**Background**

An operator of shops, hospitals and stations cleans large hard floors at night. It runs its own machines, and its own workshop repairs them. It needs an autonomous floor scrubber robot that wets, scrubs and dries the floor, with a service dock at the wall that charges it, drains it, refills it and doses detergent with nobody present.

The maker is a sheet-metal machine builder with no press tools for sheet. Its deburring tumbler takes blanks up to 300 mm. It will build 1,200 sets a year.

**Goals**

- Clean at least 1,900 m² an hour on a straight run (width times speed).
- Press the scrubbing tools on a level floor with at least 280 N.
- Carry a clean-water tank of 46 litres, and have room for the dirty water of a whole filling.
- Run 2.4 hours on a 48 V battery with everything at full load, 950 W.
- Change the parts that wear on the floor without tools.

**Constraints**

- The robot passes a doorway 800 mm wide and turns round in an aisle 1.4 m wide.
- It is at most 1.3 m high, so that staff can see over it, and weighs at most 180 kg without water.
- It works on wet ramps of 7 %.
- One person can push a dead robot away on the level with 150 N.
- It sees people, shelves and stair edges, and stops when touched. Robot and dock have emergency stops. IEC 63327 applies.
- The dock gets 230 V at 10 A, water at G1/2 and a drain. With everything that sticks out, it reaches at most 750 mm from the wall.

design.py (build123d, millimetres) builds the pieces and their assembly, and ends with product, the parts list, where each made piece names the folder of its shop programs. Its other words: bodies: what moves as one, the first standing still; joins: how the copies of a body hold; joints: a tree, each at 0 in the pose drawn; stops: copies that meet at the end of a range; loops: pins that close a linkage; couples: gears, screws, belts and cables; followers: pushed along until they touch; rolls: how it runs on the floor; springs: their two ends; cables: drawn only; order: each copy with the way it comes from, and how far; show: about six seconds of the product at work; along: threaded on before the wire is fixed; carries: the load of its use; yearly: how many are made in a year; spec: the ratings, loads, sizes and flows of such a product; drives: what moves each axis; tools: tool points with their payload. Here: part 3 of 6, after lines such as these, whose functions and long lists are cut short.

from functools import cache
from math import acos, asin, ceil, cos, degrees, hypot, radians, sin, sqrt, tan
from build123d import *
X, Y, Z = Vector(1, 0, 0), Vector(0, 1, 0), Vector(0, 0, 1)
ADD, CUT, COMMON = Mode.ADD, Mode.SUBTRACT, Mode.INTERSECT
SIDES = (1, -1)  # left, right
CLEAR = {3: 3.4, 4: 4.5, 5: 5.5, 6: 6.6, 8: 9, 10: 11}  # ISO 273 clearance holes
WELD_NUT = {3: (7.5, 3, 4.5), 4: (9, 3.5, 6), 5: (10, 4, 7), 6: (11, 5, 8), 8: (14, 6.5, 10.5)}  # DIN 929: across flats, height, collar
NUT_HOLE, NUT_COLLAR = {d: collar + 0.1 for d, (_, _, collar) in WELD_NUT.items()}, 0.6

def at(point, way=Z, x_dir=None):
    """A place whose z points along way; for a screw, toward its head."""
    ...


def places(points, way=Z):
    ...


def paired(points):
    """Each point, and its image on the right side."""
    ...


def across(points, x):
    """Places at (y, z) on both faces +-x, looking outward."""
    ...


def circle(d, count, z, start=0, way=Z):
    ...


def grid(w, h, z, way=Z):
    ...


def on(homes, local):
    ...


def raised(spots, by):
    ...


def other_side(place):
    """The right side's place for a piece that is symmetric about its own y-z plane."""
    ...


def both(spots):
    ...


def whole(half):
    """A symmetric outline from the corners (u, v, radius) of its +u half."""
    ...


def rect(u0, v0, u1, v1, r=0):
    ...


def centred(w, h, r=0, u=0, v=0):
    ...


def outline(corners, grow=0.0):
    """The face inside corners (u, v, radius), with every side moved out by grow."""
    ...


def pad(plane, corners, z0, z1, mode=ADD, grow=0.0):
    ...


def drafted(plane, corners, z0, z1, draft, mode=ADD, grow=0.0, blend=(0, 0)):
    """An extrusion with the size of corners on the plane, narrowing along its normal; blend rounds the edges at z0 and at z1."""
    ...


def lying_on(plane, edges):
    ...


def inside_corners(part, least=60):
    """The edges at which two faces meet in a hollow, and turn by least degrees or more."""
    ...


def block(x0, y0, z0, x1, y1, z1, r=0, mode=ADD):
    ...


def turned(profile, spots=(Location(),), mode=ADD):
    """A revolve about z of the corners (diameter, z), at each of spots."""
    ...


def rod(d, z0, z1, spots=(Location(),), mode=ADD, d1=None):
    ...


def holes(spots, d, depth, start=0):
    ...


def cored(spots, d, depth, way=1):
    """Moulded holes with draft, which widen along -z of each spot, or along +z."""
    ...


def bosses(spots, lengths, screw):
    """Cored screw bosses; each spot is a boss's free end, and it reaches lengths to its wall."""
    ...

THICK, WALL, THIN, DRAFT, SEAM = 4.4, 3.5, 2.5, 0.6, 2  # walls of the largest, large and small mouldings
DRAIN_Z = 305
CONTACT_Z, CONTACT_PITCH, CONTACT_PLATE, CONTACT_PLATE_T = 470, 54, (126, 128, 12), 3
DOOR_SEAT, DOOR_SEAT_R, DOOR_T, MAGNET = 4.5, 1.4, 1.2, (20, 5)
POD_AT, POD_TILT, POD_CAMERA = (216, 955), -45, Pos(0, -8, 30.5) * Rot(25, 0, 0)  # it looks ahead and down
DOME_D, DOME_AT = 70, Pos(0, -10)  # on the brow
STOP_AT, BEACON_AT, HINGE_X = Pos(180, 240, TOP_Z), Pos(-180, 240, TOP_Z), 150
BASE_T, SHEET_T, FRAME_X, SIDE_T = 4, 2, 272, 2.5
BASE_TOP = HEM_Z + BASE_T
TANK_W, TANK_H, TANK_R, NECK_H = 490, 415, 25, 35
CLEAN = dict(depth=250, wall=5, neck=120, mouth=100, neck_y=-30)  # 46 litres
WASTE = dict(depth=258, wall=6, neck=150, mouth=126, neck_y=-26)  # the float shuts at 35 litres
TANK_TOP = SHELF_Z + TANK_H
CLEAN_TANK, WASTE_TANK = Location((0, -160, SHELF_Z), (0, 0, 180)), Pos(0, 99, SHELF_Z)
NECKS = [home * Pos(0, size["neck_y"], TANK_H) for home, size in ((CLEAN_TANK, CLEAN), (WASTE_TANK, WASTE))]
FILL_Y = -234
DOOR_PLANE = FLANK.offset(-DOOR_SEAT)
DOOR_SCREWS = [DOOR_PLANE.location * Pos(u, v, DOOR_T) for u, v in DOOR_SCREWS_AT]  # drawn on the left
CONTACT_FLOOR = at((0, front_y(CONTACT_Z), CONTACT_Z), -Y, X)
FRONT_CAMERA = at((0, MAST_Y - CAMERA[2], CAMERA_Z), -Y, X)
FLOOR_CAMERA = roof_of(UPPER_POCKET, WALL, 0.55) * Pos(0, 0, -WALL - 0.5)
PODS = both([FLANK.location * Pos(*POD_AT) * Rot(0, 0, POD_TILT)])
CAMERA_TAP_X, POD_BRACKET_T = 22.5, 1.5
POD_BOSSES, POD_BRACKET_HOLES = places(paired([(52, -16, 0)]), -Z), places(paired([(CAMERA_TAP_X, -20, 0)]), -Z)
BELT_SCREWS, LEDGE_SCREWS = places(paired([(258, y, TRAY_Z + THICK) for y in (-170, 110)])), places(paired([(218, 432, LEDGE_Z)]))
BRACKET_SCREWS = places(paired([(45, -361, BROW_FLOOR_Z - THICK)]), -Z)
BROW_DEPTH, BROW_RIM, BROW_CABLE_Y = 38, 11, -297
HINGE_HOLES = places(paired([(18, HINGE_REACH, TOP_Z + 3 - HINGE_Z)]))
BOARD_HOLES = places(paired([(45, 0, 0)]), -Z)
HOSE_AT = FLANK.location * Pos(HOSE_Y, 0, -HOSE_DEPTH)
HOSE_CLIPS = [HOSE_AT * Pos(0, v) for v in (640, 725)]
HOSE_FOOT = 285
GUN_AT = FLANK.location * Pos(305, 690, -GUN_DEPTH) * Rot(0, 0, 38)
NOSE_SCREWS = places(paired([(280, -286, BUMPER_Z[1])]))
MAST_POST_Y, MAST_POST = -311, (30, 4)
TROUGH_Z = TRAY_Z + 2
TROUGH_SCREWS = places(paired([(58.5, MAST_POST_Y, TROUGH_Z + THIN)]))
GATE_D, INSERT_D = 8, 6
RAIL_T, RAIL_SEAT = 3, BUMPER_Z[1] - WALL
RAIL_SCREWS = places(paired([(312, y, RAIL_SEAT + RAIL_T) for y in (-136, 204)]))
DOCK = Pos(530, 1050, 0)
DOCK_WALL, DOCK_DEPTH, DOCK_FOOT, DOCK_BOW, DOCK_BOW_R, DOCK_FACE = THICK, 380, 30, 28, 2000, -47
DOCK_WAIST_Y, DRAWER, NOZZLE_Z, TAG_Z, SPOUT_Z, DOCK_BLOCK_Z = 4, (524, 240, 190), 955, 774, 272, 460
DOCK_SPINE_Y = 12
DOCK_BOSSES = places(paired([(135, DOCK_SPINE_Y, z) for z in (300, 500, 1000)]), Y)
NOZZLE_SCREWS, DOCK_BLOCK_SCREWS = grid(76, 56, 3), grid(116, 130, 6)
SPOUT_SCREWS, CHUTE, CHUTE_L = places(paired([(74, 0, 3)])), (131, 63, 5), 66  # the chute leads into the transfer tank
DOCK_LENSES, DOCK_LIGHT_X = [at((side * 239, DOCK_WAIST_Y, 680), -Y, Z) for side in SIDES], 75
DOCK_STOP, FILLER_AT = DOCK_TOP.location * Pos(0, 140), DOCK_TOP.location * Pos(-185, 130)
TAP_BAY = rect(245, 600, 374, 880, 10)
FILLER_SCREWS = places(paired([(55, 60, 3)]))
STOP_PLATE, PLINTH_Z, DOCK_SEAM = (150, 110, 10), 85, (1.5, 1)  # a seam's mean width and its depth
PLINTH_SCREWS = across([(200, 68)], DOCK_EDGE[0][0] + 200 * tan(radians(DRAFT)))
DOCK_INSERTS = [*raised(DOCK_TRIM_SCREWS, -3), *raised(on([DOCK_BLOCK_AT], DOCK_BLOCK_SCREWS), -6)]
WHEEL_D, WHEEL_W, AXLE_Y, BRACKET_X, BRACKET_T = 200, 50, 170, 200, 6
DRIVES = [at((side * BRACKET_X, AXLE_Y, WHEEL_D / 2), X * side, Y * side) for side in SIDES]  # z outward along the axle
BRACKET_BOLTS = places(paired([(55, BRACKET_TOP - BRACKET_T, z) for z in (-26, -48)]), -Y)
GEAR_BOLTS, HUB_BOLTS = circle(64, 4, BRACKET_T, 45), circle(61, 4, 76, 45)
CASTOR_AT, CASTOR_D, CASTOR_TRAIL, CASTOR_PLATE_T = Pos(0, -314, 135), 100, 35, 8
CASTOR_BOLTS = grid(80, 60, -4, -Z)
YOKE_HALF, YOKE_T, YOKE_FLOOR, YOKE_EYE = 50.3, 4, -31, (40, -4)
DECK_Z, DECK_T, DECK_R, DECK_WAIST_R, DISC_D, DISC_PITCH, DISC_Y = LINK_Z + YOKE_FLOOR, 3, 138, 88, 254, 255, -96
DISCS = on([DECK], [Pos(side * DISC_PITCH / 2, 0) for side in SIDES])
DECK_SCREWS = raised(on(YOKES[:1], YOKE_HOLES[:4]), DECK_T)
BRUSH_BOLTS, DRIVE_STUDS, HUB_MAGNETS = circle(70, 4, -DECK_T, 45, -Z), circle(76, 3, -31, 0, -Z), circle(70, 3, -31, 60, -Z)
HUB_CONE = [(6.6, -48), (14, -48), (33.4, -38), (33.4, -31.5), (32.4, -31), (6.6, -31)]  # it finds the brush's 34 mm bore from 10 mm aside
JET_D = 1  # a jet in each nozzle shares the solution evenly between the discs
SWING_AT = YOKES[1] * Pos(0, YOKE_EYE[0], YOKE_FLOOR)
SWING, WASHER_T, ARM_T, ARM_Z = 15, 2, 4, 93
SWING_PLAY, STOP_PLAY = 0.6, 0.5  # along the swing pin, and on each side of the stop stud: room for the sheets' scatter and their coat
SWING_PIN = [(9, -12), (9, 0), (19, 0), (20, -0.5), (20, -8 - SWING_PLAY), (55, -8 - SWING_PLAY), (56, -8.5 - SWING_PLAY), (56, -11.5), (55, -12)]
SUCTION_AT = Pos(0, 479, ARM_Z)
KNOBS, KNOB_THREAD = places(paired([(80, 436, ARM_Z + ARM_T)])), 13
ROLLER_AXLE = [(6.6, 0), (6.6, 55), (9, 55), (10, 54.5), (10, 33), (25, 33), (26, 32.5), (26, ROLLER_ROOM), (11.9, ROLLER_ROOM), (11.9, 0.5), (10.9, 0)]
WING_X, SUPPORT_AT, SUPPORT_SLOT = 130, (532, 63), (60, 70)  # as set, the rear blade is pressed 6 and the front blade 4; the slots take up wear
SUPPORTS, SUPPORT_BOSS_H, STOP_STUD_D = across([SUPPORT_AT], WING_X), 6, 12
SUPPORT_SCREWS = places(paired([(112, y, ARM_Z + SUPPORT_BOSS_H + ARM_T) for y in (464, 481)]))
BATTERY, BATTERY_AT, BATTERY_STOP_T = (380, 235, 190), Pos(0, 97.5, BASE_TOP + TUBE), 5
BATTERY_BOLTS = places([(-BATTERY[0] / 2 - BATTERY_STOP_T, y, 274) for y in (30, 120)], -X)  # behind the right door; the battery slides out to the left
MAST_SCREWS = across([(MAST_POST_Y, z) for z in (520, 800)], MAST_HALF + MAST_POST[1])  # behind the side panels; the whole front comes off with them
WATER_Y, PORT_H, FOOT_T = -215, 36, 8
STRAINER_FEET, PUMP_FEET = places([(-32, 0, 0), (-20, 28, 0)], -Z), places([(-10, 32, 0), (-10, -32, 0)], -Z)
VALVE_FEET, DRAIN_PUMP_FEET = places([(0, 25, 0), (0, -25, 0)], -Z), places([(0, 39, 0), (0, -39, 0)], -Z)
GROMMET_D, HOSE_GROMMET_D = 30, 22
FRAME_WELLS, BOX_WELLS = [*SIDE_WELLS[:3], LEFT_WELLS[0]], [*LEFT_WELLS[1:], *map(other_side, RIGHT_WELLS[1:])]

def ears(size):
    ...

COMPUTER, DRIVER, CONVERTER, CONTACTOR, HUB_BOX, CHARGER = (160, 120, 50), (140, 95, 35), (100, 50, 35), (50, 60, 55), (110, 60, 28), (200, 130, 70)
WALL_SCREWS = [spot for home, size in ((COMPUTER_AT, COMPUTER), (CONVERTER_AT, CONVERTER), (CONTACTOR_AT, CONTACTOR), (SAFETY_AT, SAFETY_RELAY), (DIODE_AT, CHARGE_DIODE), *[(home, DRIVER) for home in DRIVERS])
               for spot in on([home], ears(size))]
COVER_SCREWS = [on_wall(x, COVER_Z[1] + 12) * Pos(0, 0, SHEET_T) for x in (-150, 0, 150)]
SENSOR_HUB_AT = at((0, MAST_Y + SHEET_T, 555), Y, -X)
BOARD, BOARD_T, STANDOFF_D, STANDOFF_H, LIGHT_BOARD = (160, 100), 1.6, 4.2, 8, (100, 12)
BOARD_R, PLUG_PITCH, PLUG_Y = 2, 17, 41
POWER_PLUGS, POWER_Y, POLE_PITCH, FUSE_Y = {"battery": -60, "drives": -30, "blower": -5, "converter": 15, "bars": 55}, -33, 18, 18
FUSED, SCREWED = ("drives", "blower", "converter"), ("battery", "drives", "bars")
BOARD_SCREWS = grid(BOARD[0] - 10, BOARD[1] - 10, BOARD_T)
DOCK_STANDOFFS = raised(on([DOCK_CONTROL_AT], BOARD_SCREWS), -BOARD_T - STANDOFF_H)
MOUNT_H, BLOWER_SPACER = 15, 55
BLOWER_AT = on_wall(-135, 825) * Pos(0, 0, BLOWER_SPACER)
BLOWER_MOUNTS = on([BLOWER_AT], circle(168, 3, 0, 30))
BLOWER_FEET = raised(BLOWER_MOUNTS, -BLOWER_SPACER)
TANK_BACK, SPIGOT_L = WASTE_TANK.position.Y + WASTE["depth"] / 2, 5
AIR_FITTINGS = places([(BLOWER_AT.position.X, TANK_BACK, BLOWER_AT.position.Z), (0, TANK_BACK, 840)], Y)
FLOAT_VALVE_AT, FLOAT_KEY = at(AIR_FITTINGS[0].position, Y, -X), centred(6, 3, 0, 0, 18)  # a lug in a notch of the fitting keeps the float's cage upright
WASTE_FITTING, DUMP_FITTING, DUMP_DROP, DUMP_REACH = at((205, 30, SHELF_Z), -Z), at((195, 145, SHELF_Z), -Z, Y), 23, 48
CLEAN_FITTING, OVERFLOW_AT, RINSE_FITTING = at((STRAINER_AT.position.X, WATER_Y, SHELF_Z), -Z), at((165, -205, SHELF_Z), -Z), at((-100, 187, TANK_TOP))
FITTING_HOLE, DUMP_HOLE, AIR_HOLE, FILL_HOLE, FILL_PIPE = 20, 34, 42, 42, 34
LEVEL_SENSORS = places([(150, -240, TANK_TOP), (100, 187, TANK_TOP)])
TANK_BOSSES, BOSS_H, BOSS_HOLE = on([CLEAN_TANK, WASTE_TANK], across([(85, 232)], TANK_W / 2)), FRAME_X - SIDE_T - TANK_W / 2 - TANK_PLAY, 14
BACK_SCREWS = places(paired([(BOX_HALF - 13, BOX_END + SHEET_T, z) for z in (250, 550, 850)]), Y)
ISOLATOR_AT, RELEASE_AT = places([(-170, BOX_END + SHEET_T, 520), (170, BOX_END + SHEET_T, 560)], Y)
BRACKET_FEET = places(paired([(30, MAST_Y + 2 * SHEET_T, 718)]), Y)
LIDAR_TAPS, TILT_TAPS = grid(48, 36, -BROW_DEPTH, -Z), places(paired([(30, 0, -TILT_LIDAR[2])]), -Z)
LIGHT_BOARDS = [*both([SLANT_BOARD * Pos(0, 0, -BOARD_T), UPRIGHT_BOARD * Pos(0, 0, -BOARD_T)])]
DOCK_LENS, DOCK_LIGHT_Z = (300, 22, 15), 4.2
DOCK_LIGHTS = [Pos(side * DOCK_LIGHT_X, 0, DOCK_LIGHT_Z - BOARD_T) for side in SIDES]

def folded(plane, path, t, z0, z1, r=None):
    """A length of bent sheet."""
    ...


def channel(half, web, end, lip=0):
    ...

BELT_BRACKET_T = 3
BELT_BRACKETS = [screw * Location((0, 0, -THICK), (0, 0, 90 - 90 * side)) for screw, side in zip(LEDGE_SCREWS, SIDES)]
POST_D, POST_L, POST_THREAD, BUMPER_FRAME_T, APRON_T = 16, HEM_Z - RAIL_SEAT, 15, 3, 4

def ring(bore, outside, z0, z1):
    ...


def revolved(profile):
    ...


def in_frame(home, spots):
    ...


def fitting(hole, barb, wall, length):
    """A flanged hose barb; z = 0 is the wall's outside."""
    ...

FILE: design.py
def make_squeegee_arm():
    """Its slots are open to the rear: with the knobs eased the squeegee rolls out, and if it catches it pulls free."""
    top, pivot = ARM_Z + ARM_T, SWING_AT.position.Y
    reach = SWING - degrees((STOP_PLAY - 0.05) / YOKE_EYE[0])  # the slot's ends meet the stud at full swing
    with BuildPart() as arm:
        pad(Plane.XY, whole([(32, pivot - 56, 12), (45, pivot + 20), (99, 420, 15), (99, 470, 5)]), ARM_Z, top)
        holes([SWING_AT], 20.2, 10)
        with BuildSketch(Plane.XY.offset(ARM_Z)):  # the stop stud runs here
            with BuildLine() as path:
                CenterArc((0, pivot), YOKE_EYE[0], -90 - reach, 2 * reach)
            SlotArc(path.line.edge(), STOP_STUD_D + 2 * STOP_PLAY)
        extrude(amount=ARM_T, mode=CUT)
        rod(46, 0, ARM_T, [SUCTION_AT], CUT)
        for x, y, _ in (knob.position for knob in KNOBS):
            block(x - CLEAR[8] / 2, y - CLEAR[8] / 2, ARM_Z, x + CLEAR[8] / 2, 490, top, CLEAR[8] / 2, CUT)
    return arm.part


def make_support_bar():
    top, (y, _), (low, high) = SUPPORT_SCREWS[0].position.Z, SUPPORT_AT, SUPPORT_SLOT
    with BuildPart() as bar:
        folded(Plane.XZ, [(WING_X, low - 10), (WING_X, top), (-WING_X, top), (-WING_X, low - 10)], ARM_T, -y - 18, -y + 18)
        for screw in SUPPORT_SCREWS[:2]:
            block(screw.position.X - 9, screw.position.Y - 9, top - ARM_T, screw.position.X + 9, y, top, 4)
        holes(SUPPORT_SCREWS, CLEAR[6], ARM_T)
        pad(Plane.YZ, centred(8.5, high - low + 8.5, 4.25, y, (low + high) / 2), -WING_X, WING_X, CUT)
    return bar.part


STOP_STUD_L = 12


def make_stop_stud():
    return revolved([(0, 0), (STOP_STUD_D, 0), (STOP_STUD_D, STOP_STUD_L), (0, STOP_STUD_L)])


def make_swing_pin():
    return revolved(SWING_PIN)


def make_thrust_washer():
    return ring(20.3, 56, 0, WASHER_T)


def make_roller_axle():
    return revolved(ROLLER_AXLE)


def make_end_roller():
    return revolved([(12, 0.1), (24, 0.1), (28, 1), (105, 1, 3), (105, 29, 3), (66, 29), (62, 22), (30, 22), (26, 29.9), (12, 29.9)])


def make_support_axle():
    """A thumb screw in its end holds the wheel."""
    return revolved([(0, -12), (8, -12), (8, 0), (16, 0), (16, 2), (10, 2), (10, 22), (6, 22), (6, 8), (0, 8)])


def make_star_knob():
    with BuildPart() as knob:
        turned([(0, -16), (8, -16), (8, 0), (18, 0), (18, 14), (50, 18), (50, 28, 3), (0, 30)])
        holes(circle(58, 6, 31), 18, 18)
    return knob.part


# ---------------------------------------------------------------- water
NECK_ROOT, FLUTE_PITCH, TIE_D, TIE_PITCH = 2, 140, (50, 40), (164, 138)
TIES = places(paired([(TIE_PITCH[0] / 2, 0, (TANK_H + side * TIE_PITCH[1]) / 2) for side in SIDES]), Y)


def tank_body(size, inset):
    half, root, top = size["depth"] / 2, TANK_H - inset, TANK_H + NECK_H - inset
    d, foot = size["neck"] - 2 * inset, size["neck"] + 2 * NECK_ROOT + 2
    with BuildPart() as body:
        block(inset - TANK_W / 2, inset - half, inset, TANK_W / 2 - inset, half - inset, root)
        fillet(body.edges(), TANK_R - inset)
        turned([(0, root - 5), (foot, root - 5), (foot, root), (d, root, NECK_ROOT + inset), (d, top, 8 - inset), (0, top)], [Pos(0, size["neck_y"])])
        if size is WASTE:  # four moulded tunnels tie the broad faces together against the vacuum, and flutes stiffen faces and ends
            mouth, waist = (tie + 2 * inset for tie in TIE_D)
            turned([(0, -half), (mouth, -half), (waist, 0), (mouth, half), (0, half)], TIES, CUT)
            fillet(body.edges().filter_by(GeomType.CIRCLE).filter_by(lambda e: abs(abs(e.center().Y) - half + inset) < 0.1 and e.is_closed), 8 - inset)
            rod(50 + 2 * inset, -TANK_W / 2, TANK_W / 2, places([(0, side * (half + 15), TANK_H / 2) for side in SIDES], X), CUT)
            rod(50 + 2 * inset, -half, half, places(paired([(TANK_W / 2 + 15, 0, tie.position.Z) for tie in TIES[::2]]), Y), CUT)
        else:  # flutes keep the broad faces flat
            rod(50 + 2 * inset, -1, TANK_H + 1, grid(FLUTE_PITCH, size["depth"] + 30, 0), CUT)
    return body.part


MOUTHS = raised(NECKS, NECK_H)
CLEAN_PORTS = [*[(p, FITTING_HOLE) for p in (CLEAN_FITTING, OVERFLOW_AT, LEVEL_SENSORS[0], *TANK_BOSSES[:2])], (at((0, FILL_Y, TANK_TOP)), FILL_HOLE), (MOUTHS[0], CLEAN["mouth"])]
WASTE_PORTS = [*[(p, FITTING_HOLE) for p in (WASTE_FITTING, RINSE_FITTING, LEVEL_SENSORS[1], *TANK_BOSSES[2:])], (DUMP_FITTING, DUMP_HOLE), *[(p, AIR_HOLE) for p in AIR_FITTINGS], (MOUTHS[1], WASTE["mouth"])]


def tank(size, home, ports):
    with BuildPart() as part:
        add(tank_body(size, 0))
        add(tank_body(size, size["wall"]), mode=CUT)
        for spot, d in ports:
            holes(in_frame(home, [spot]), d, size["wall"] + 2)
    return part.part


def make_clean_tank():
    return tank(CLEAN, CLEAN_TANK, CLEAN_PORTS)


def make_waste_tank():
    return tank(WASTE, WASTE_TANK, WASTE_PORTS)


def make_tank_boss():
    return revolved([(0, -SPIGOT_L), (FITTING_HOLE, -SPIGOT_L), (FITTING_HOLE, 0), (26, 0), (26, 3), (18, 5), (18, BOSS_H), (6, BOSS_H), (6, BOSS_H - 14), (0, BOSS_H - 14)])


def cap_outside(size):
    return [(0, size["wall"] - 1), (size["neck"] + 6, size["wall"] - 1, 3), (size["neck"] + 6, -22)]


def cap(size):
    """Stretched over its neck; on the waste tank the vacuum draws it tight."""
    return revolved([*cap_outside(size), (size["neck"] - 3, -22), (size["neck"] - 3, 0, 4), (0, 0)])


def make_tank_cap():
    return cap(CLEAN)


def make_waste_cap():
    return cap(WASTE)


def neck_seal(size):
    """Drawn free; the belt's tray squeezes it to 5."""
    return ring(size["neck"] + 5, size["neck"] + 35, 0, 8)


BASKET_D, BASKET_H, BASKET_RIM = 104, 150, 2


def make_debris_basket():
    """It hangs in the waste tank's mouth; its hood straddles the inlet and keeps the window toward it."""
    inlet = at((0, BASKET_D / 2, AIR_FITTINGS[1].position.Z - MOUTHS[1].position.Z), Y)
    level, rim = inlet.position.Z, WASTE["mouth"] + 8
    with BuildPart() as basket:
        turned([(0, -BASKET_H), (BASKET_D, -BASKET_H), (BASKET_D, -6), (WASTE["mouth"] - 1, -2), (WASTE["mouth"] - 1, 0), (rim, 0), (rim, BASKET_RIM), (0, BASKET_RIM)])
        block(-22, 44, level - 10, 22, 58, level + 24)
        block(-20, 50, level - 11, 20, 59, level, mode=CUT)
        rod(40, -10, 8, [inlet], CUT)
        rod(BASKET_D - 4, 2 - BASKET_H, BASKET_RIM, mode=CUT)
        block(-BASKET_D / 2 + 1, -3, -8, BASKET_D / 2 - 1, 3, BASKET_RIM)  # grip
        for turn in range(0, 180, 10):  # 2 mm slits
            pad(Plane.XY.rotated((0, 0, turn)), centred(BASKET_D + 2, 2), 5 - BASKET_H, level - 24, CUT)
        for turn in range(-40, 50, 10):
            pad(Plane.XY.rotated((0, 0, turn)), centred(BASKET_D + 2, 2), level - 20, -30, CUT)
    return basket.part


def make_overflow_pipe():
    """It vents the clean tank, and leads what is too much to the floor."""
    with BuildPart() as pipe:
        add(fitting(FITTING_HOLE, 17, SPIGOT_L, 22))
        add(ring(13, 17, 9 - TANK_H, -SPIGOT_L))
    return pipe.part


def elbow(d, first, second):
    """A hose elbow with legs along z and x from its corner."""
    for size, mode in ((d, ADD), (d - 4, CUT)):
        Sphere(size / 2, mode=mode)
        rod(size, min(first, 0), max(first, 0), mode=mode)
        rod(size, 0, second, [at((0, 0, 0), X)], mode)


def make_dump_fitting():
    with BuildPart() as bend:
        elbow(30, -DUMP_DROP + 3, DUMP_REACH)
    with BuildPart() as outlet:
        turned([(26, -SPIGOT_L), (DUMP_HOLE, -SPIGOT_L), (DUMP_HOLE, 0), (DUMP_HOLE + 10, 0), (DUMP_HOLE + 10, 3), (26, 3)])
        add(Pos(0, 0, DUMP_DROP) * bend.part)
    return outlet.part


DUMP_ELBOW = (65, 50)  # its legs to the drain hose and upward
DUMP_ELBOW_AT = HOSE_AT * Pos(0, HOSE_FOOT, -DUMP_ELBOW[0] - 18) * Rot(0, 0, 90)


def make_dump_elbow():
    with BuildPart() as bend:
        elbow(30, DUMP_ELBOW[0], DUMP_ELBOW[1])
        turned([(26, DUMP_ELBOW[0] - 2), (34, DUMP_ELBOW[0] - 2), (34, DUMP_ELBOW[0] + 10), (29.6, DUMP_ELBOW[0] + 10), (29.6, DUMP_ELBOW[0]), (26, DUMP_ELBOW[0])])
    return bend.part


TROUGH_H = 24
TROUGH_EDGE = rect(-48, -371, 48, FILL_Y + 22, 10)


@cache
def trough_form():
    with BuildPart() as form:
        floor = Plane.XY.offset(TROUGH_Z)
        drafted(floor, TROUGH_EDGE, 0, TROUGH_H, -1.5, blend=(1.5 * THIN, 0))
        drafted(floor, centred(140, 22, 8, 0, TROUGH_SCREWS[0].position.Y), 0, TROUGH_H, -1.5)
        rod(FILL_PIPE - 0.6, -18, 0, [Pos(0, FILL_Y, TROUGH_Z)], d1=FILL_PIPE)
        fillet(lying_on(floor, form.edges()).filter_by(lambda e: e.is_closed), THIN / 2)
    return form.part

def make_fill_trough():
    with BuildPart() as trough:
        floor = Plane.XY.offset(TROUGH_Z)
        add(trough_form())
        for screw in TROUGH_SCREWS:
            drafted(floor, centred(18, 17, 5, screw.position.X, screw.position.Y), THIN, TROUGH_H + 1, -1.5, CUT, blend=(THIN / 2, 0))
        drafted(floor, TROUGH_EDGE, THIN, TROUGH_H + 1, -1.5, CUT, -THIN, (THIN / 2, 0))
        rod(FILL_PIPE - 5.4, -19, THIN + 1, [Pos(0, FILL_Y, TROUGH_Z)], CUT, FILL_PIPE - 4.8)
        cored(TROUGH_SCREWS, CLEAR[4], THIN, -1)
    return trough.part


def barbs(spots, d, length):
    rod(d, -4, length, spots)
    holes(raised(spots, length), d - 3, length)


def make_air_fitting():
    with BuildPart() as barb:
        add(fitting(AIR_HOLE, 38, SPIGOT_L, 40))
        rod(35.3, 4, 9.5, mode=CUT)  # the float valve snaps in here
        pad(Plane.XY, FLOAT_KEY, -SPIGOT_L, 3.2 - SPIGOT_L, CUT, 0.1)
    return barb.part


def make_inlet_fitting():
    """Its tail leads the dirty water into the debris basket."""
    with BuildPart() as barb:
        add(fitting(AIR_HOLE, 38, SPIGOT_L, 40))
        add(ring(34, 38, MOUTHS[1].position.Y + BASKET_D / 2 + 2 - TANK_BACK, -SPIGOT_L))
    return barb.part


def make_deck_nozzle():
    neck = -DECK_T - 0.3
    return revolved([(7, neck - 3), (11.3, neck - 3), (12.9, neck), (11.9, neck), (11.9, 0), (22, 0), (22, 3), (9, 3), (9, 20), (8, 22), (5, 22), (5, 3), (JET_D, 2), (JET_D, 1), (7, 0)])


def make_rinse_head():
    with BuildPart() as head:
        add(fitting(FITTING_HOLE, 9, SPIGOT_L, 22))
        turned([(5, -SPIGOT_L), (10, -SPIGOT_L), (10, -14), (18, -18), (18, -28, 6), (0, -28), (0, -24), (5, -24)])
        holes(on([Rot(0, 0, 60 * k) for k in range(6)], [at((10, 0, -20), X)]), 1.2, 9)
    return head.part


def make_level_sensor():
    return revolved([(0, -8), (FITTING_HOLE, -8), (FITTING_HOLE, 0), (30, 0), (30, 3), (22, 4), (22, 18), (0, 18)])


def make_drain_outlet():
    """It reaches over the dock's spout and turns the jet down."""
    with BuildPart() as outlet:
        add(fitting(FITTING_HOLE - 0.2, 17, WALL + 40, 20))
        rod(15, -WALL - 40, -WALL - 38)
        pad(Plane.XZ, centred(12, 20, 5, 0, -WALL - 27), -12, 0, CUT)
    return outlet.part


def make_strainer():
    with BuildPart() as strainer:
        block(-42, -20, 0, 20, 38, FOOT_T, 6)
        turned([(0, 0), (42, 0), (42, 62), (48, 62), (48, 86), (0, 86)])
        barbs([at((0, 0, 86)), at((21, 0, PORT_H), X), at((0, 24, 74), Y)], 9, 18)
        holes(STRAINER_FEET, 4, FOOT_T)
    return strainer.part


def make_pump():
    with BuildPart() as pump:
        block(-35, -40, 0, 15, 40, FOOT_T, 6)
        block(-30, -14, 0, 10, 14, 16)
        rod(46, -60, 15, [at((0, 0, PORT_H), X)])
        pad(Plane.YZ, centred(50, 52, 8, 0, PORT_H), 15, 52)
        barbs([at((35, side * 25, PORT_H), Y * side) for side in SIDES], 9, 17)
        holes(PUMP_FEET, 4, FOOT_T)
    return pump.part


def make_valve():
    with BuildPart() as valve:
        block(-12, -32, 0, 12, 32, FOOT_T, 6)
        block(-35, -17, 0, 35, 17, 48, 4)
        rod(30, 48, 82, [Pos(-16, 0)])
        barbs([at((-35, 0, PORT_H), -X), at((9, 0, 48)), at((27, 0, 48))], 9, 16)
        holes(VALVE_FEET, 4, FOOT_T)
    return valve.part


DRAIN_PUMP_H = DRAIN_Z - BASE_TOP


def make_drain_pump():
    with BuildPart() as pump:
        block(-14, -47, 0, 14, 47, FOOT_T, 6)
        rod(52, 0, DRAIN_PUMP_H - 20)
        rod(56, -45, 45, [at((0, 0, DRAIN_PUMP_H), Y)])
        barbs([at((0, side * 45, DRAIN_PUMP_H), Y * side) for side in SIDES], 17, 17)
        holes(DRAIN_PUMP_FEET, 4, FOOT_T)
    return pump.part


def make_blower():
    with BuildPart() as blower:
        turned([(34, MOUNT_H - 22), (38, MOUNT_H - 22), (38, MOUNT_H), (144, MOUNT_H), (144, 72, 8), (104, 78), (104, 135, 10), (0, 135), (0, 40), (34, 40)])
        for k in range(3):
            pad(Plane.XY.rotated((0, 0, 30 + 120 * k)), rect(60, -11, 95, 11, 8), MOUNT_H, MOUNT_H + 3)
        barbs([at((-48, -50, 48), -Y)], 42, 40)  # exhaust
        holes(raised(in_frame(BLOWER_AT, BLOWER_MOUNTS), MOUNT_H + 3), CLEAR[5], 3)
    return blower.part


def make_blower_cuff():
    """Its fold follows the tank's wall; the clamp at each end is not drawn"""
    bore = [(37.4, 20), (37.4, 43), (48, 47), (48, 51), (37.4, 55), (37.4, 78)]
    return revolved([*bore, (43, 78), (43, 57), (53, 52), (53, 46), (43, 41), (43, 20)])


def make_blower_spacer():
    with BuildPart() as spacer:
        with BuildSketch():
            RegularPolygon(5, 6, major_radius=False)
        extrude(amount=BLOWER_SPACER)
        rod(5, -6, 0)
        holes([Pos(0, 0, BLOWER_SPACER)], 5, 10)
    return spacer.part


def make_blower_mount():
    return revolved([(0, -8), (5, -8), (5, 0), (20, 0), (20, MOUNT_H), (5, MOUNT_H), (5, MOUNT_H - 7), (0, MOUNT_H - 7)])


def make_float_valve():
    with BuildPart() as cage:
        turned([(30, 17), (33.4, 17), (35.2, 13), (35.2, 12), (33.9, 12), (33.9, 3), (41, 3), (41, 0), (33.9, 0), (33.9, -22), (30, -22)])
        pad(Plane.XY, FLOAT_KEY, 3, 6)
        rod(52, -35, 55, [at((0, 0, -38), Y)])
        rod(46, -32, 30, [at((0, 0, -38), Y)], CUT)
        rod(30, -24, 18, mode=CUT)
        for turn in (0, 60, 120):
            pad(Plane((0, 0, -38), X, -Y).rotated((0, turn, 0)), centred(60, 8), 16, 30, CUT)
    return cage.part


def make_drain_hose():
    ribs = [c for v in range(HOSE_FOOT + 35, 600, 14) for c in ((30, v), (36, v + 3), (36, v + 7), (30, v + 10))]
    with BuildPart() as hose:
        upright = [at((0, 0, 23), Y)]
        turned([(25, HOSE_FOOT + 23), (30, HOSE_FOOT + 23), *ribs, (32, 606), (32, 765), (42, 768), (42, 815, 4), (0, 815), (0, 810), (25, 810)], upright)
        revolve(Face(Wire.make_circle(15), [Wire.make_circle(12.5)]).moved(at((0, HOSE_FOOT + 23, 23), Y)), Axis((0, HOSE_FOOT + 23, 0), X), 90)
        turned([(25, 0), (30, 0), (30, -18), (25, -18)], [Pos(0, HOSE_FOOT)])
    return hose.part


CLIP_T = 1.5


def make_hose_clip():
    with BuildPart() as clip:
        rod(32 + 2 * CLIP_T, -8, 8, [at((0, 0, 23), Y)])
        block(-7 - CLIP_T, -8, 0, 7 + CLIP_T, 8, 10)
        rod(32, -9, 9, [at((0, 0, 23), Y)], CUT)
        block(-13, -9, 28, 13, 9, 45, mode=CUT)
        block(-7, -9, CLIP_T, 7, 9, 12, mode=CUT)
        holes([Pos(0, 0, CLIP_T)], CLEAR[4], CLIP_T)
    return clip.part


def make_spray_gun():
    with BuildPart() as gun:
        turned([(0, -95), (15, -95), (15, -78), (28, -74), (32, -40), (32, 30), (24, 45), (0, 45)], [at((0, 0, 23), Y)])
        pad(Plane.XY, [(-8, 20), (-8, 44, 6), (31, 49, 4), (31, 30, 4)], 13, 33)
        pad(Plane.XY, [(12, -65), (20, -62, 3), (22, -14, 3), (12, -12)], 18, 28)
    return gun.part


# ---------------------------------------------------------------- electrics and sensors
def cased(size):
    """A bought unit in a case with two ears."""
    with BuildPart() as unit:
        pad(Plane.XY, centred(size[0] + 28, size[1], 5), 0, 2)
        pad(Plane.XY, centred(*size[:2], 5), 0, size[2])
        for k in range(int(size[0] // 14) - 1 if size[0] > 120 else 0):  # cooling ribs
            pad(Plane.XY, centred(7, size[1] + 2, 0, 14 * (k + 1) - size[0] / 2, 0), size[2] - 6, size[2], CUT)
        holes(ears(size), CLEAR[4], 2)
    return unit.part


BATTERY_TAPS = raised(in_frame(BATTERY_AT, BATTERY_BOLTS), -BATTERY_STOP_T)


def make_battery():
    with BuildPart() as battery:
        pad(Plane.XY, centred(*BATTERY[:2], 10), 0, BATTERY[2])
        pad(Plane.YZ, centred(50, 30, 4, 70, 70), -BATTERY[0] / 2 - 14, -BATTERY[0] / 2)  # plug: two poles and CAN
        holes(BATTERY_TAPS, 8, 18)
    return battery.part


def bare_board(size, spots, d):
    with BuildPart() as board:
        with BuildSketch():
            RectangleRounded(*size, BOARD_R)
            with Locations(*[(s.position.X, s.position.Y) for s in spots]):
                Circle(d / 2, mode=CUT)
        extrude(amount=BOARD_T)
    return board.part


def make_control_board():
    return bare_board(BOARD, BOARD_SCREWS, 3.2)


def make_power_board():
    with BuildPart() as board:
        add(bare_board(BOARD, BOARD_SCREWS, 3.2))
        holes([Pos(POWER_PLUGS[name], FUSE_Y, BOARD_T) for name in FUSED], 2.4, BOARD_T)  # pegs of the fuse holders
        holes([Pos(POWER_PLUGS[name], POWER_Y + pole * POLE_PITCH / 2, BOARD_T) for name in SCREWED for pole in SIDES], 4.3, BOARD_T)  # under the terminals' screws
    return board.part


def make_light_board():
    return bare_board(LIGHT_BOARD, BOARD_HOLES, 3.2)


def optic(size, lenses, taps=()):
    """A sensor that looks along z, with its lenses (x, diameter)."""
    with BuildPart() as unit:
        pad(Plane.XY, centred(*size[:2], 0.49 * size[1]), -size[2], 0)
        pad(Plane.XY, centred(size[0] - 5, size[1] - 5, 0.49 * (size[1] - 5)), -0.6, 0, CUT)
        for x, d in lenses:
            holes([Pos(x, 0)], d, 2)
        if taps:
            holes(taps, 3, 6)
    return unit.part


def window_sensor(size, lenses):
    """A sensor that fills an oval window of the skin; its flange is bonded behind."""
    with BuildPart() as unit:
        pad(Plane.XY, centred(*size, 0.45 * size[0]), 0, WALL)
        pad(Plane.XY, centred(size[0] + 10, size[1] + 10, 6), -12, 0)
        for y, d in lenses:
            holes([Pos(0, y, WALL)], d, 0.6)
    return unit.part


def make_dome_lidar():
    with BuildPart() as lidar:
        pad(Plane.XY, centred(DOME_D, 58, 8), -BROW_DEPTH, -5)
        turned([(0, -10), (DOME_D, -10), (DOME_D, 45, DOME_D / 2 - 0.5), (0, 45)])
        holes(LIDAR_TAPS, 3, 7)
    return lidar.part


def make_display():
    with BuildPart() as display:
        pad(Plane.XY, centred(230, 140, 8), 0, 5)
        pad(Plane.XY, centred(214, 124, 2), 4.6, 5, CUT)
        pad(Plane.XY, centred(176, 56, 6, 0, 8), -18, 0)
    return display.part


def panel_barrel(top):
    """Corners of a 22 mm panel fitting with its M22 barrel, closed by top."""
    return [(0, -34), (19, -34), (19, -16), (22, -16), (22, 0), *top]


def make_isolator():
    with BuildPart() as switch:
        turned(panel_barrel([(44, 0), (44, 8), (0, 8)]))
        pad(Plane.XY, centred(10, 42, 4), 8, 24)
    return switch.part


def make_brake_release():
    """Pulled and turned, it holds both brakes open, so that the robot can be pushed."""
    with BuildPart() as knob:
        turned(panel_barrel([(32, 0), (32, 4), (12, 4), (12, 18), (0, 18)]))
        pad(Plane.XY, centred(16, 60, 7), 18, 30)
    return knob.part


def make_hinge_leaf(moving=False):
    way = -1 if moving else 1
    axis = [at((0, 0, 0), X)]
    with BuildPart() as leaf:
        block(-28, min(way * 6.5, way * 32), -6, 28, max(way * 6.5, way * 32), -3, 2)
        for x0, x1 in ((-11.9, 11.9),) if moving else ((-28, -12), (12, 28)):
            rod(11.6, x0, x1, axis)
            block(x0, min(0, way * 9), -5.5, x1, max(0, way * 9), -3)
        if moving:
            pad(Plane.YZ.rotated((LID_OPEN, 0, 0)), rect(2, -3, 11, 1), -11, 11)  # stop lug
            rod(5.05, -12, 12, axis, CUT)
        else:
            rod(5, -12, 12, axis)
        holes(on([Rot(0, 0, 90 - 90 * way)], HINGE_HOLES), CLEAR[4], 3)
    return leaf.part


LID_OPEN = 80

# ---------------------------------------------------------------- the dock's other pieces
DOCK_FRAME_HALF, DOCK_BACK_Y, DOCK_BACK_T, DOCK_BASE_T, DRAWER_WALL = 160, 376, 1.5, 3, 4
NOZZLE_STEP, NOZZLE_L, SPOUT_L, TAG_T, FILLER_T = 56, 150, 112, 1.5, 3
DOCK_FEET = places(paired([(286, y, 0) for y in (36, 340)]))
DRAWER_AT = Pos(0, -45, DOCK_FOOT)
DRAWER_PORTS = [(at((0, 92, DRAWER[2])), 140), (at((60, DRAWER[1], DRAIN_PUMP_H), Y), FITTING_HOLE), (at((120, DRAWER[1], 150), Y), FITTING_HOLE)]
CHARGER_AT = at((0, DOCK_SPINE_Y + SHEET_T, 790), Y, -X)
DOCK_VALVE, DOCK_PUMP = at((-85, DOCK_SPINE_Y + SHEET_T, 350), Y, -Z), at((30, DOCK_SPINE_Y + SHEET_T, 355), Y, -X)  # every hose joint on the spine lies below the electrics
DOCK_DRAIN_PUMP, BOTTLE_AT, BOTTLE = Pos(60, 290, DOCK_FOOT), Pos(-65, 290, DOCK_FOOT), (110, 130, 260)
RADIO, RADIO_AT = (60, 40, 18), at((68, DOCK_SPINE_Y + SHEET_T, 1010), Y, -X)
CHARGER_SCREWS, BOTTLE_SCREWS, RADIO_SCREWS = on([CHARGER_AT], ears(CHARGER)), on([BOTTLE_AT], ears(BOTTLE)), on([RADIO_AT], ears(RADIO))
SPINE_SCREWS = raised([*on([DOCK_VALVE], VALVE_FEET), *on([DOCK_PUMP], PUMP_FEET)], SHEET_T)
DOCK_FLOOR_SCREWS = raised(on([DOCK_DRAIN_PUMP], DRAIN_PUMP_FEET), DOCK_BASE_T)
DOCK_BACK_SCREWS = places(paired([(DOCK_FRAME_HALF - 13, DOCK_BACK_Y + DOCK_BACK_T, z) for z in (100, 550, 1000)]), Y)
WALL_BRACKET, WALL_GAP = (40, 3), 70  # the gap leaves room for the mains inlet and the drain hose
WALL_BRACKETS = [Pos(0, DOCK_BACK_Y + DOCK_BACK_T, screw.position.Z) for screw in DOCK_BACK_SCREWS[2::2]]
HOOD_HALF, HOOD_Y, HOOD_Z = 155, 130, (540, 895)
DOCK_HOOD_SCREWS = places(paired([(100, DOCK_SPINE_Y + 2 * SHEET_T, z) for z in (HOOD_Z[0] - 13, HOOD_Z[1] + 13)]), Y)
BAY_AT = at((DOCK_FRAME_HALF, (TAP_BAY[0][0] + TAP_BAY[1][0]) / 2, (TAP_BAY[0][1] + TAP_BAY[2][1]) / 2), X, Y)
BAY, BAY_SCREWS = (TAP_BAY[1][0] - TAP_BAY[0][0], TAP_BAY[2][1] - TAP_BAY[0][1], 85), places([(-32, side * 60, THIN + 3) for side in SIDES])
BAY_OUTLET, EARTH_AT = Pos(0, 95), at((-100, DOCK_SPINE_Y + SHEET_T, 480), Y)
MAINS_AT, NOZZLE_HOSE = at((-70, DOCK_BACK_Y + DOCK_BACK_T, 680), Y), at((0, DOCK_SPINE_Y + SHEET_T, NOZZLE_Z), Y)
BACK_EARTH_AT = at((0, DOCK_BACK_Y, MAINS_AT.position.Z), -Y)  # both earth points are masked before coating
HOOD_GROMMET = at((MAINS_AT.position.X, HOOD_Y, MAINS_AT.position.Z), Y)
FAN_W, FAN_T, FAN_THROAT, FAN_PITCH = 80, 25, 76, 71.5  # a standard 80 mm fan in the hood blows onto the charger
FAN_AT, FAN_HOLES = at((0, HOOD_Y - SHEET_T, CHARGER_AT.position.Z), -Y, X), grid(FAN_PITCH, FAN_PITCH, 0, -Z)
FAN_SCREWS, FAN_NUTS = raised(on([FAN_AT], FAN_HOLES), SHEET_T), on([FAN_AT], grid(FAN_PITCH, FAN_PITCH, FAN_T))
GRILLE_SLOTS, GRILLE_SLOT_W, GRILLE_PITCH = 8, 6, 9


PLINTH_SEATS = across([tuple(PLINTH_SCREWS[0].position)[1:]], PLINTH_SCREWS[0].position.X - DOCK_WALL - 0.15 - DOCK_BASE_T)


def make_dock_base():
    with BuildPart() as base:
        block(-324, 2, DOCK_FOOT - DOCK_BASE_T, 324, DOCK_BACK_Y + 2, DOCK_FOOT, 8)
        x, y, z = raised(PLINTH_SEATS, DOCK_BASE_T)[0].position
        folded(Plane.XZ, [(-x, z + 12), (-x, DOCK_FOOT - DOCK_BASE_T), (x, DOCK_FOOT - DOCK_BASE_T), (x, z + 12)], DOCK_BASE_T, -y - 12, -y + 12)
        holes(PLINTH_SEATS, NUT_HOLE[4], 0, -DOCK_BASE_T)
        block(-200, 50, 20, 200, 160, 40, 20, CUT)
        rod(CLEAR[10], 20, 40, DOCK_FEET, CUT)
        holes(DOCK_FLOOR_SCREWS, CLEAR[4], DOCK_BASE_T)
        holes(BOTTLE_SCREWS, NUT_HOLE[4], 8)
    return base.part


def dock_wall(path):
    folded(Plane.XY, path, SHEET_T, DOCK_FOOT, 1050)
    block(-200, 0, 0, 200, 215, 236, mode=CUT)  # room for the transfer tank
    for window in (rect(60, 280, 330, 520, 20), rect(145, 600, 235, 900, 20), rect(35, 862, 115, 882, 8)):  # the last lets the charger's warm air out
        pad(Plane.YZ, window, -200, 200, CUT)
    holes(DOCK_BACK_SCREWS, NUT_HOLE[4], 8)


DOCK_CHANNEL = channel(DOCK_FRAME_HALF, DOCK_SPINE_Y, DOCK_BACK_Y, 22)


def make_dock_side():
    with BuildPart() as side:
        dock_wall(DOCK_CHANNEL[:3])
    return side.part


def make_dock_frame():
    with BuildPart() as frame:
        dock_wall([(SHEET_T - DOCK_FRAME_HALF, DOCK_SPINE_Y), *DOCK_CHANNEL[3:]])
        pad(Plane.XZ, centred(70, 90, 10, 0, DOCK_BLOCK_Z), -20, 0, CUT)
        holes([NOZZLE_HOSE], GROMMET_D, SHEET_T)
        holes(raised(DOCK_BOSSES, SHEET_T), CLEAR[5], SHEET_T)
        holes(SPINE_SCREWS, CLEAR[4], SHEET_T)
        holes([EARTH_AT], CLEAR[4], SHEET_T)
        holes([*CHARGER_SCREWS, *RADIO_SCREWS, *DOCK_HOOD_SCREWS, *on([BAY_AT], BAY_SCREWS)], NUT_HOLE[4], 8)
        pad(Plane.XZ, centred(CHUTE[0] + 14, 120, 8, 0, 225), -20, 0, CUT)
        holes([BAY_AT * BAY_OUTLET], 24, SHEET_T)
        rod(STANDOFF_D, 0, SHEET_T, DOCK_STANDOFFS, CUT)
    return frame.part


def make_dock_hood():
    """With the frame's walls it shuts the charger and the board off from the water and from the hand; leads leave through its floor."""
    flange, (floor, roof) = DOCK_SPINE_Y + 2 * SHEET_T, HOOD_Z
    with BuildPart() as hood:
        folded(Plane.YZ, [(flange, floor - 24), (flange, floor), (HOOD_Y, floor), (HOOD_Y, roof), (flange, roof), (flange, roof + 24)], SHEET_T, -HOOD_HALF, HOOD_HALF)
        block(-95, 44, floor, 95, 54, floor + SHEET_T, 4, CUT)
        for y in (75, 95):  # the fan's air leaves here, and through the frame's walls
            block(-120, y, floor, 120, y + 8, floor + SHEET_T, 4, CUT)
        for k in range(GRILLE_SLOTS):  # the fan's grille
            v = (k - (GRILLE_SLOTS - 1) / 2) * GRILLE_PITCH
            pad(Plane(FAN_AT), centred(round(sqrt(FAN_THROAT ** 2 - 4 * v ** 2)), GRILLE_SLOT_W, GRILLE_SLOT_W / 2, 0, v), -SHEET_T, 0, CUT)
        holes([HOOD_GROMMET], GROMMET_D, SHEET_T)
        holes([*DOCK_HOOD_SCREWS, *FAN_SCREWS], CLEAR[4], SHEET_T)
    return hood.part


def make_dock_fan():
    """Frame, struts and motor; the blades are not drawn"""
    with BuildPart() as fan:
        pad(Plane.XY, centred(FAN_W, FAN_W, 4), 0, FAN_T)
        rod(FAN_THROAT, 0, FAN_T, mode=CUT)
        for strut in (centred(FAN_W, 4), centred(4, FAN_W)):
            pad(Plane.XY, strut, FAN_T - 3, FAN_T)
        rod(34, 3, FAN_T)
        holes(FAN_HOLES, CLEAR[4], FAN_T)
    return fan.part


def make_wall_bracket():
    """Two of them tie the dock to the wall with M8 anchors."""
    w, t = WALL_BRACKET
    with BuildPart() as bracket:
        folded(Plane.XY, [(-245, WALL_GAP - t), (-170, WALL_GAP - t), (-170, 0), (170, 0), (170, WALL_GAP - t), (245, WALL_GAP - t)], t, -w / 2, w / 2)
        holes(places(paired([(DOCK_BACK_SCREWS[0].position.X, t, 0)]), Y), CLEAR[4], t)
        holes(places(paired([(228, WALL_GAP, 0)]), Y), CLEAR[8], t)
    return bracket.part


def make_mains_inlet():
    with BuildPart() as inlet:
        turned(panel_barrel([(0, 0)]))
        pad(Plane.XY, centred(100, 70, 6, -10, 0), 0, 44)
        pad(Plane.XY, centred(44, 50, 4, 10, 0), 44, 48)  # the breaker's flap
        rod(24, 0, 14, [at((-60, 0, 22), -X)])
    return inlet.part


def make_dock_back():
    edge = whole([(333, DOCK_FOOT + 1), (333, 434), (248, 469), (248, 897), (281, 912), (281, 1100)])
    with BuildPart() as back:
        pad(Plane.XZ, edge, -DOCK_BACK_Y - DOCK_BACK_T, -DOCK_BACK_Y)
        with BuildSketch(Plane.XZ.offset(-DOCK_BACK_Y)):
            with Locations((0, 800)):
                with GridLocations(1, 16, 1, 8):
                    SlotOverall(200, 6)
        extrude(amount=-DOCK_BACK_T, mode=CUT)
        holes(DOCK_BACK_SCREWS, CLEAR[4], DOCK_BACK_T)
        holes([MAINS_AT], 22.4, DOCK_BACK_T)
        holes([BACK_EARTH_AT], CLEAR[4], DOCK_BACK_T)
        holes([at((60, DOCK_BACK_Y + DOCK_BACK_T, DOCK_FOOT + DRAIN_PUMP_H), Y)], 26, DOCK_BACK_T)  # to the building's drain
    return back.part


def drawer_body(inset):
    with BuildPart() as body:
        pad(Plane.XZ, [(-DRAWER[0] / 2, 0, 9), (DRAWER[0] / 2, 0, 9), (DRAWER[0] / 2, DRAWER[2], 22), (-DRAWER[0] / 2, DRAWER[2], 22)], inset - DRAWER[1], -inset, grow=-inset)
        fillet(body.edges().filter_by(Plane.XZ), 7 - inset)
    return body.part


def make_dock_drawer():
    with BuildPart() as drawer:
        add(drawer_body(0))
        add(drawer_body(DRAWER_WALL), mode=CUT)
        for spot, d in DRAWER_PORTS:
            holes([spot], d, 6)
    return drawer.part


def nozzle_body(inset, r):
    drafted(Plane.XY, centred(60, 52, r), -inset, NOZZLE_STEP - inset, 1.5, grow=-inset)
    drafted(Plane.XY, centred(44, 44, r), 0, NOZZLE_L - inset, 1.5, grow=-inset)


@cache
def nozzle_form():
    with BuildPart() as form:
        drafted(Plane.XY, centred(94, 74, 12), 0, 3, 3)
        nozzle_body(0, 4)
        fillet(inside_corners(form.part), THIN / 2)
    return form.part


NOZZLE_OUTLET = at((0, -19, NOZZLE_L - 16), -Y)


def make_dock_nozzle(drilled=True):
    with BuildPart() as room:
        nozzle_body(THIN, 0)
        fillet(room.edges().filter_by(lambda e: e.center().Z > 0) - inside_corners(room.part), THIN / 2)
    with BuildPart() as nozzle:
        add(nozzle_form())
        add(room.part, mode=CUT)
        cored(NOZZLE_SCREWS, CLEAR[4], 3)
        if drilled:
            holes([NOZZLE_OUTLET], 14, 6, -1)
    return nozzle.part


def make_fill_elbow():
    with BuildPart() as elbow:
        turned([(0, -24), (13.9, -24), (13.9, -5.2), (18, -5.2), (18, -3.4), (13.9, -3.4), (13.9, -1), (0, -1)], [NOZZLE_OUTLET])
        barbs([at((0, 0, NOZZLE_OUTLET.position.Z - 6), -Z)], 9, 20)
        holes([NOZZLE_OUTLET], 10, 22)
    return elbow.part


def spout_body(inset):
    rings = [(-1 if inset else 0, 128, 60), (SPOUT_L - 30, 124, 57), (SPOUT_L - inset, 96 + inset, 55)]
    return [Pos(0, 0, z) * outline(centred(w, h, 4), -inset) for z, w, h in rings]


@cache
def spout_form():
    with BuildPart() as form:
        drafted(Plane.XY, centred(160, 74, 8), 0, 3, 3)
        loft(spout_body(0), ruled=True)
        fillet(inside_corners(form.part), THIN / 2)
        pad(Plane.YZ, [(25, 3), (15, SPOUT_L + 1), (34, SPOUT_L + 1), (34, 3)], -66, 66, CUT)  # open on top
    return form.part


def make_dock_spout():
    with BuildPart() as spout:
        add(spout_form())
        drafted(Plane.XY, centred(*CHUTE), -CHUTE_L, 0, -DRAFT)
        pad(Plane.YZ, [(-5, 0), (-8, -CHUTE_L - 1), (40, -CHUTE_L - 1), (40, 0)], -70, 70, CUT)
        loft([Pos(0, 0, -CHUTE_L - 1) * outline(centred(128, 60, 4), 0.8 - THIN), *spout_body(THIN)], ruled=True, mode=CUT)
        fillet(lying_on(Plane.XY.offset(SPOUT_L - THIN), inside_corners(spout.part)), THIN / 2)
        cored(SPOUT_SCREWS, CLEAR[4], 3)
    return spout.part


@cache
def dock_lens_form():
    with BuildPart() as form:
        drafted(Plane.XY, centred(*DOCK_LENS[:2], 8), 0, DOCK_LENS[2], 3)
        fillet(form.faces().sort_by(Axis.Z)[-1].edges(), 3)
    return form.part


def make_dock_lens():
    with BuildPart() as lens:
        add(dock_lens_form())
        drafted(Plane.XY, centred(*DOCK_LENS[:2], 8), -1, DOCK_LENS[2] - THIN, 3, CUT, -THIN, (0, THIN / 2))
        bosses(raised(on(DOCK_LIGHTS, BOARD_HOLES), -BOARD_T), [DOCK_LENS[2] - THIN - DOCK_LIGHT_Z] * 4, 2.9)
    return lens.part


@cache
def bay_form():
    with BuildPart() as form:
        drafted(Plane.XY.offset(BAY[2]), centred(*BAY[:2], 10), -BAY[2], 0, -1.5, blend=(1.5 * THIN, 0))
    return form.part


def make_bay_liner():
    with BuildPart() as liner:
        add(bay_form())
        drafted(Plane.XY.offset(BAY[2]), centred(*BAY[:2], 10), THIN - BAY[2], 1, -1.5, CUT, -THIN, (THIN / 2, 0))
        cored(raised(BAY_SCREWS, -3), CLEAR[4], THIN, -1)
        cored(raised([BAY_OUTLET], THIN), 24, THIN, -1)
    return liner.part


def make_inlet_set():
    with BuildPart() as inlet:
        block(-42, -72, THIN, 16, 72, THIN + 3, 6)
        block(-10, -40, THIN, 10, 40, 70)
        turned([(0, -100), (30, -100), (30, -50), (22, -46), (22, -10), (40, -6), (40, 30), (26, 36), (34, 44), (34, 92), (14, 105), (0, 105)], [at((0, 0, 78), Y)])
        turned([(0, 78), (26, 78), (26, 97), (20.96, 97), (20.96, 111), (14, 111), (14, 90), (0, 90)], [Pos(0, -84)])  # G1/2 inlet, turned outward so that the hose has room
        rod(30, 78, 108, [Pos(0, 12)])
        pad(Plane.XY, rect(-50, -2, 8, 8, 3), 104, 109)
        rod(9, 14, 74, [BAY_OUTLET])
        holes(BAY_SCREWS, CLEAR[4], 3)
    return inlet.part


def make_hose_hook():
    with BuildPart() as hook:
        pad(Plane.XY, centred(34, 36, 5, 0, 7), 0, 3)
        pad(Plane.YZ, [(7, 0), (21, 0), (19, 40), (22, 42), (22, 48), (9, 48)], -12, 12)
        holes([Pos(0, 0, 3)], CLEAR[4], 3)
    return hook.part


def make_collector():
    with BuildPart() as block_:
        pad(Plane.XY, centred(146, 152, 6), 0, 6)
        pad(Plane.XY, centred(86, 96, 6), -30, 0)
        pad(Plane.XY, centred(100, 22, 4, 0, CONTACT_Z - DOCK_BLOCK_Z), 6, 18)
        rod(6, 6, 7.5, places([(0, side * 65, 0) for side in SIDES]), d1=4)  # its own two screws
        holes(DOCK_BLOCK_SCREWS, CLEAR[4], 6)
    return block_.part


def make_collector_bezel():
    with BuildPart() as bezel:
        drafted(Plane.XY, centred(172, 168, 14), 0, 10, 12)
        pad(Plane.XY, centred(146, 152, 6), 0, 10, CUT)
    return bezel.part


def make_collector_bar():
    with BuildPart() as bar:
        pad(Plane.XZ, whole([(48, 6), (47, 38, 6)]), -11, 11)
    return bar.part


def make_tag_plate():
    """It carries the printed docking tag."""
    with BuildPart() as tag:
        with BuildSketch():
            RectangleRounded(112, 116, 2)
        extrude(amount=TAG_T)
    return tag.part


def make_stop_plate():
    with BuildPart() as plate:
        with BuildSketch():
            RectangleRounded(*STOP_PLATE)
            Circle(11.3, mode=CUT)
        extrude(amount=TAG_T)
    return plate.part


def make_filler_plate():
    with BuildPart() as plate:
        with BuildSketch():
            RectangleRounded(140, 160, 12)
            Circle(11.3, mode=CUT)
        extrude(amount=FILLER_T)
        holes(FILLER_SCREWS, CLEAR[4], FILLER_T)
    return plate.part


def make_bottle():
    with BuildPart() as bottle:
        pad(Plane.XY, centred(BOTTLE[0] + 28, 40, 5), 0, 2)
        pad(Plane.XY, centred(*BOTTLE[:2], 18), 0, BOTTLE[2])
        fillet(bottle.faces().sort_by(Axis.Z)[-1].edges(), 12)
        rod(44, BOTTLE[2], BOTTLE[2] + 22)
        barbs([at((0, 0, BOTTLE[2] + 22))], 19, 18)
        barbs([at((0, -42, BOTTLE[2]))], 9, 16)
        holes(ears(BOTTLE), CLEAR[4], 2)
    return bottle.part


# ---------------------------------------------------------------- standard fasteners
HEADS = {"ISO4762": {3: (5.5, 3), 4: (7, 4), 5: (8.5, 5), 6: (10, 6), 8: (13, 8)}, "ISO7380": {3: (5.7, 1.65), 4: (7.6, 2.2), 5: (9.5, 2.75), 6: (10.5, 3.3)},
         "TAPPING": {2.9: (5.5, 2.4), 4.2: (8, 3.5), 4.8: (9.5, 3.9)}}


@cache
def screw(name):
    """The screw of a standard's name, such as ISO4762 M6x16."""
    kind, size = name.split()
    d, length = map(float, size.lstrip("M").split("x"))
    head, high = HEADS[kind][d]
    crown_ = [(head, high - 0.5), (head - 1, high)] if kind == "ISO4762" else [(head, 0.15 * high), (0.85 * head, 0.6 * high), (0.5 * head, high)]
    tip = [(0.2 * d, -length), (d, 0.8 * d - length)] if kind == "TAPPING" else [(0.78 * d, -length), (d, 0.11 * d - length)]
    with BuildPart() as part:
        turned([(0, -length), *tip, (d, 0), (head, 0), *crown_, (0, high)])
        with BuildSketch(Plane.XY.offset(high)):
            RegularPolygon(0.24 * head if kind == "ISO4762" else 0.18 * head, 6)
        extrude(amount=-0.55 * high, mode=CUT)
    return part.part


def nut(d, flats, high):
    with BuildPart() as part:
        with BuildSketch():
            RegularPolygon(flats / 2, 6, major_radius=False)
            Circle(d / 2, mode=CUT)
        extrude(amount=high)
    return part.part


def weld_nut(d):
    """Its seat is z = 0, and its collar centres it in the sheet."""
    flats, high, collar = WELD_NUT[d]
    with BuildPart() as part:
        add(Pos(0, 0, NUT_COLLAR - high) * nut(d, flats, high - NUT_COLLAR))
        turned([(d, 0), (collar, 0), (collar, NUT_COLLAR), (d, NUT_COLLAR)])
    return part.part


def make_insert():
    """Its flange lies behind the wall, so that the screw draws it in."""
    return revolved([(4, -3), (9, -3), (9, 0), (INSERT_D + 0.04, 0), (INSERT_D + 0.04, 3.4), (4, 3.4)])


def grommet(hole, t):
    return revolved([(hole - 6, 1.5), (hole + 4, 1.5), (hole + 4, 0), (hole, 0), (hole, -t), (hole + 2, -t), (hole, -t - 2), (hole - 6, -t - 2)])


RIGHT_DOOR_AT = other_side(DOOR_PLANE) * Pos(0, 0, DOOR_T) * Rot(0, 180, 0)
CLIP_PLACES = [*HOSE_CLIPS, other_side(GUN_AT)]
CAMERAS = [FRONT_CAMERA, FLOOR_CAMERA, *on(PODS, [POD_CAMERA])]
ALL_LIGHTS = [*LIGHT_BOARDS, *on([DOCK], on(DOCK_LENSES, DOCK_LIGHTS))]
STOPS = [STOP_AT, DOCK * DOCK_STOP * Pos(0, 0, TAG_T)]
PANEL_NUTS = [*raised([STOP_AT, BEACON_AT], -THICK - 5), ISOLATOR_AT * Pos(0, 0, -SHEET_T - 5), DOCK * DOCK_STOP * Pos(0, 0, -DOCK_WALL - 5), DOCK * MAINS_AT * Pos(0, 0, -6.5),
              DOCK * FILLER_AT * Pos(0, 0, -DOCK_WALL - 5), RELEASE_AT * Pos(0, 0, -SHEET_T - 5)]
INSERTS = [*raised(both(DOOR_SCREWS), -DOOR_T - WALL), *raised([*CLIP_PLACES, CONTACT_FLOOR], -WALL), *raised(on([DOCK], DOCK_INSERTS), -DOCK_WALL)]
FRAME_SEATS = [*raised(FRAME_WELLS, -SIDE_T), *raised(BELT_SCREWS[::2], -THICK - SIDE_T)]
DOCK_BACK_SEATS = raised(on([DOCK], DOCK_BACK_SCREWS), -DOCK_BACK_T - SHEET_T)

WELD_NUTS = {  # thread: the copy that carries the nuts, and their seats on its far face
    8: {"Base plate-1": raised(on(DRIVES, BRACKET_BOLTS), -BRACKET_T - BASE_T), "Yoke-2": [SWING_AT * at((0, 0, YOKE_T), -Z)]},
    6: {"Yoke-1": raised(DECK_SCREWS, -DECK_T - YOKE_T), "Bumper frame-1": raised([*raised(NOSE_SCREWS, -WALL), *raised(RAIL_SCREWS, -RAIL_T)], -BUMPER_FRAME_T),
        **{f"Belt bracket-{n}": raised([bracket], -BELT_BRACKET_T) for n, bracket in enumerate(BELT_BRACKETS, 1)}},
    5: {"Rear box-1": raised([*BOX_WELLS, *BLOWER_FEET], -SHEET_T), "Left side frame-1": FRAME_SEATS, "Right side frame-1": [*map(other_side, FRAME_SEATS)],
        "Sensor mast-1": raised(MAST_SCREWS, -MAST_POST[1] - SHEET_T)},
    4: {"Rear box-1": raised([*WALL_SCREWS, *COVER_SCREWS, *BACK_SCREWS], -2 * SHEET_T), "Lidar bracket-1": raised(BRACKET_SCREWS, -THICK - SHEET_T),
        "Sensor mast-1": raised([*on([SENSOR_HUB_AT], ears(HUB_BOX)), *BRACKET_FEET], -2 * SHEET_T),
        **{f"Mast post-{n}": raised([screw], -THIN - MAST_POST[1]) for n, screw in enumerate(TROUGH_SCREWS, 1)},
        "Dock base-1": on([DOCK], [*raised(BOTTLE_SCREWS, -SHEET_T - DOCK_BASE_T), *PLINTH_SEATS]), "Dock side-1": DOCK_BACK_SEATS[1::2],
        "Dock frame-1": [*DOCK_BACK_SEATS[::2], *raised(on([DOCK], [*raised([*CHARGER_SCREWS, *RADIO_SCREWS, *DOCK_HOOD_SCREWS], -SHEET_T), *raised(on([BAY_AT], BAY_SCREWS), -THIN - 3)]), -SHEET_T)]},
    3: {f"Camera bracket-{n}": raised(on([pod], POD_BRACKET_HOLES), -POD_BRACKET_T) for n, pod in enumerate(PODS, 1)},
}
# Every metric screw of the running gear, the lifts, the deck and the squeegee has a thread-locking patch, and so have the plungers, studs and axles; screws and knobs turned by hand have none
FASTENERS = {
    "Battery bolt": ("ISO4762 M8x20", BATTERY_BOLTS),
    "Bracket bolt": ("ISO4762 M8x20", on(DRIVES, BRACKET_BOLTS)),
    "Gear bolt": ("ISO4762 M6x25", on(DRIVES, GEAR_BOLTS)),
    "Hub bolt": ("ISO4762 M6x25", on(DRIVES, HUB_BOLTS)),
    "Castor bolt": ("ISO4762 M8x12", on([CASTOR_AT], CASTOR_BOLTS)),
    "Deck screw": ("ISO4762 M6x14", DECK_SCREWS),
    "Brush motor screw": ("ISO7380 M6x12", on(DISCS, BRUSH_BOLTS)),
    "Brush hub screw": ("ISO7380 M6x30", on(DISCS, [at((0, 0, HUB_CONE[0][1]), -Z)])),
    "Swing screw": ("ISO4762 M8x25", [SWING_AT * at((0, 0, -12), -Z)]),
    "Support screw": ("ISO7380 M6x16", SUPPORT_SCREWS),
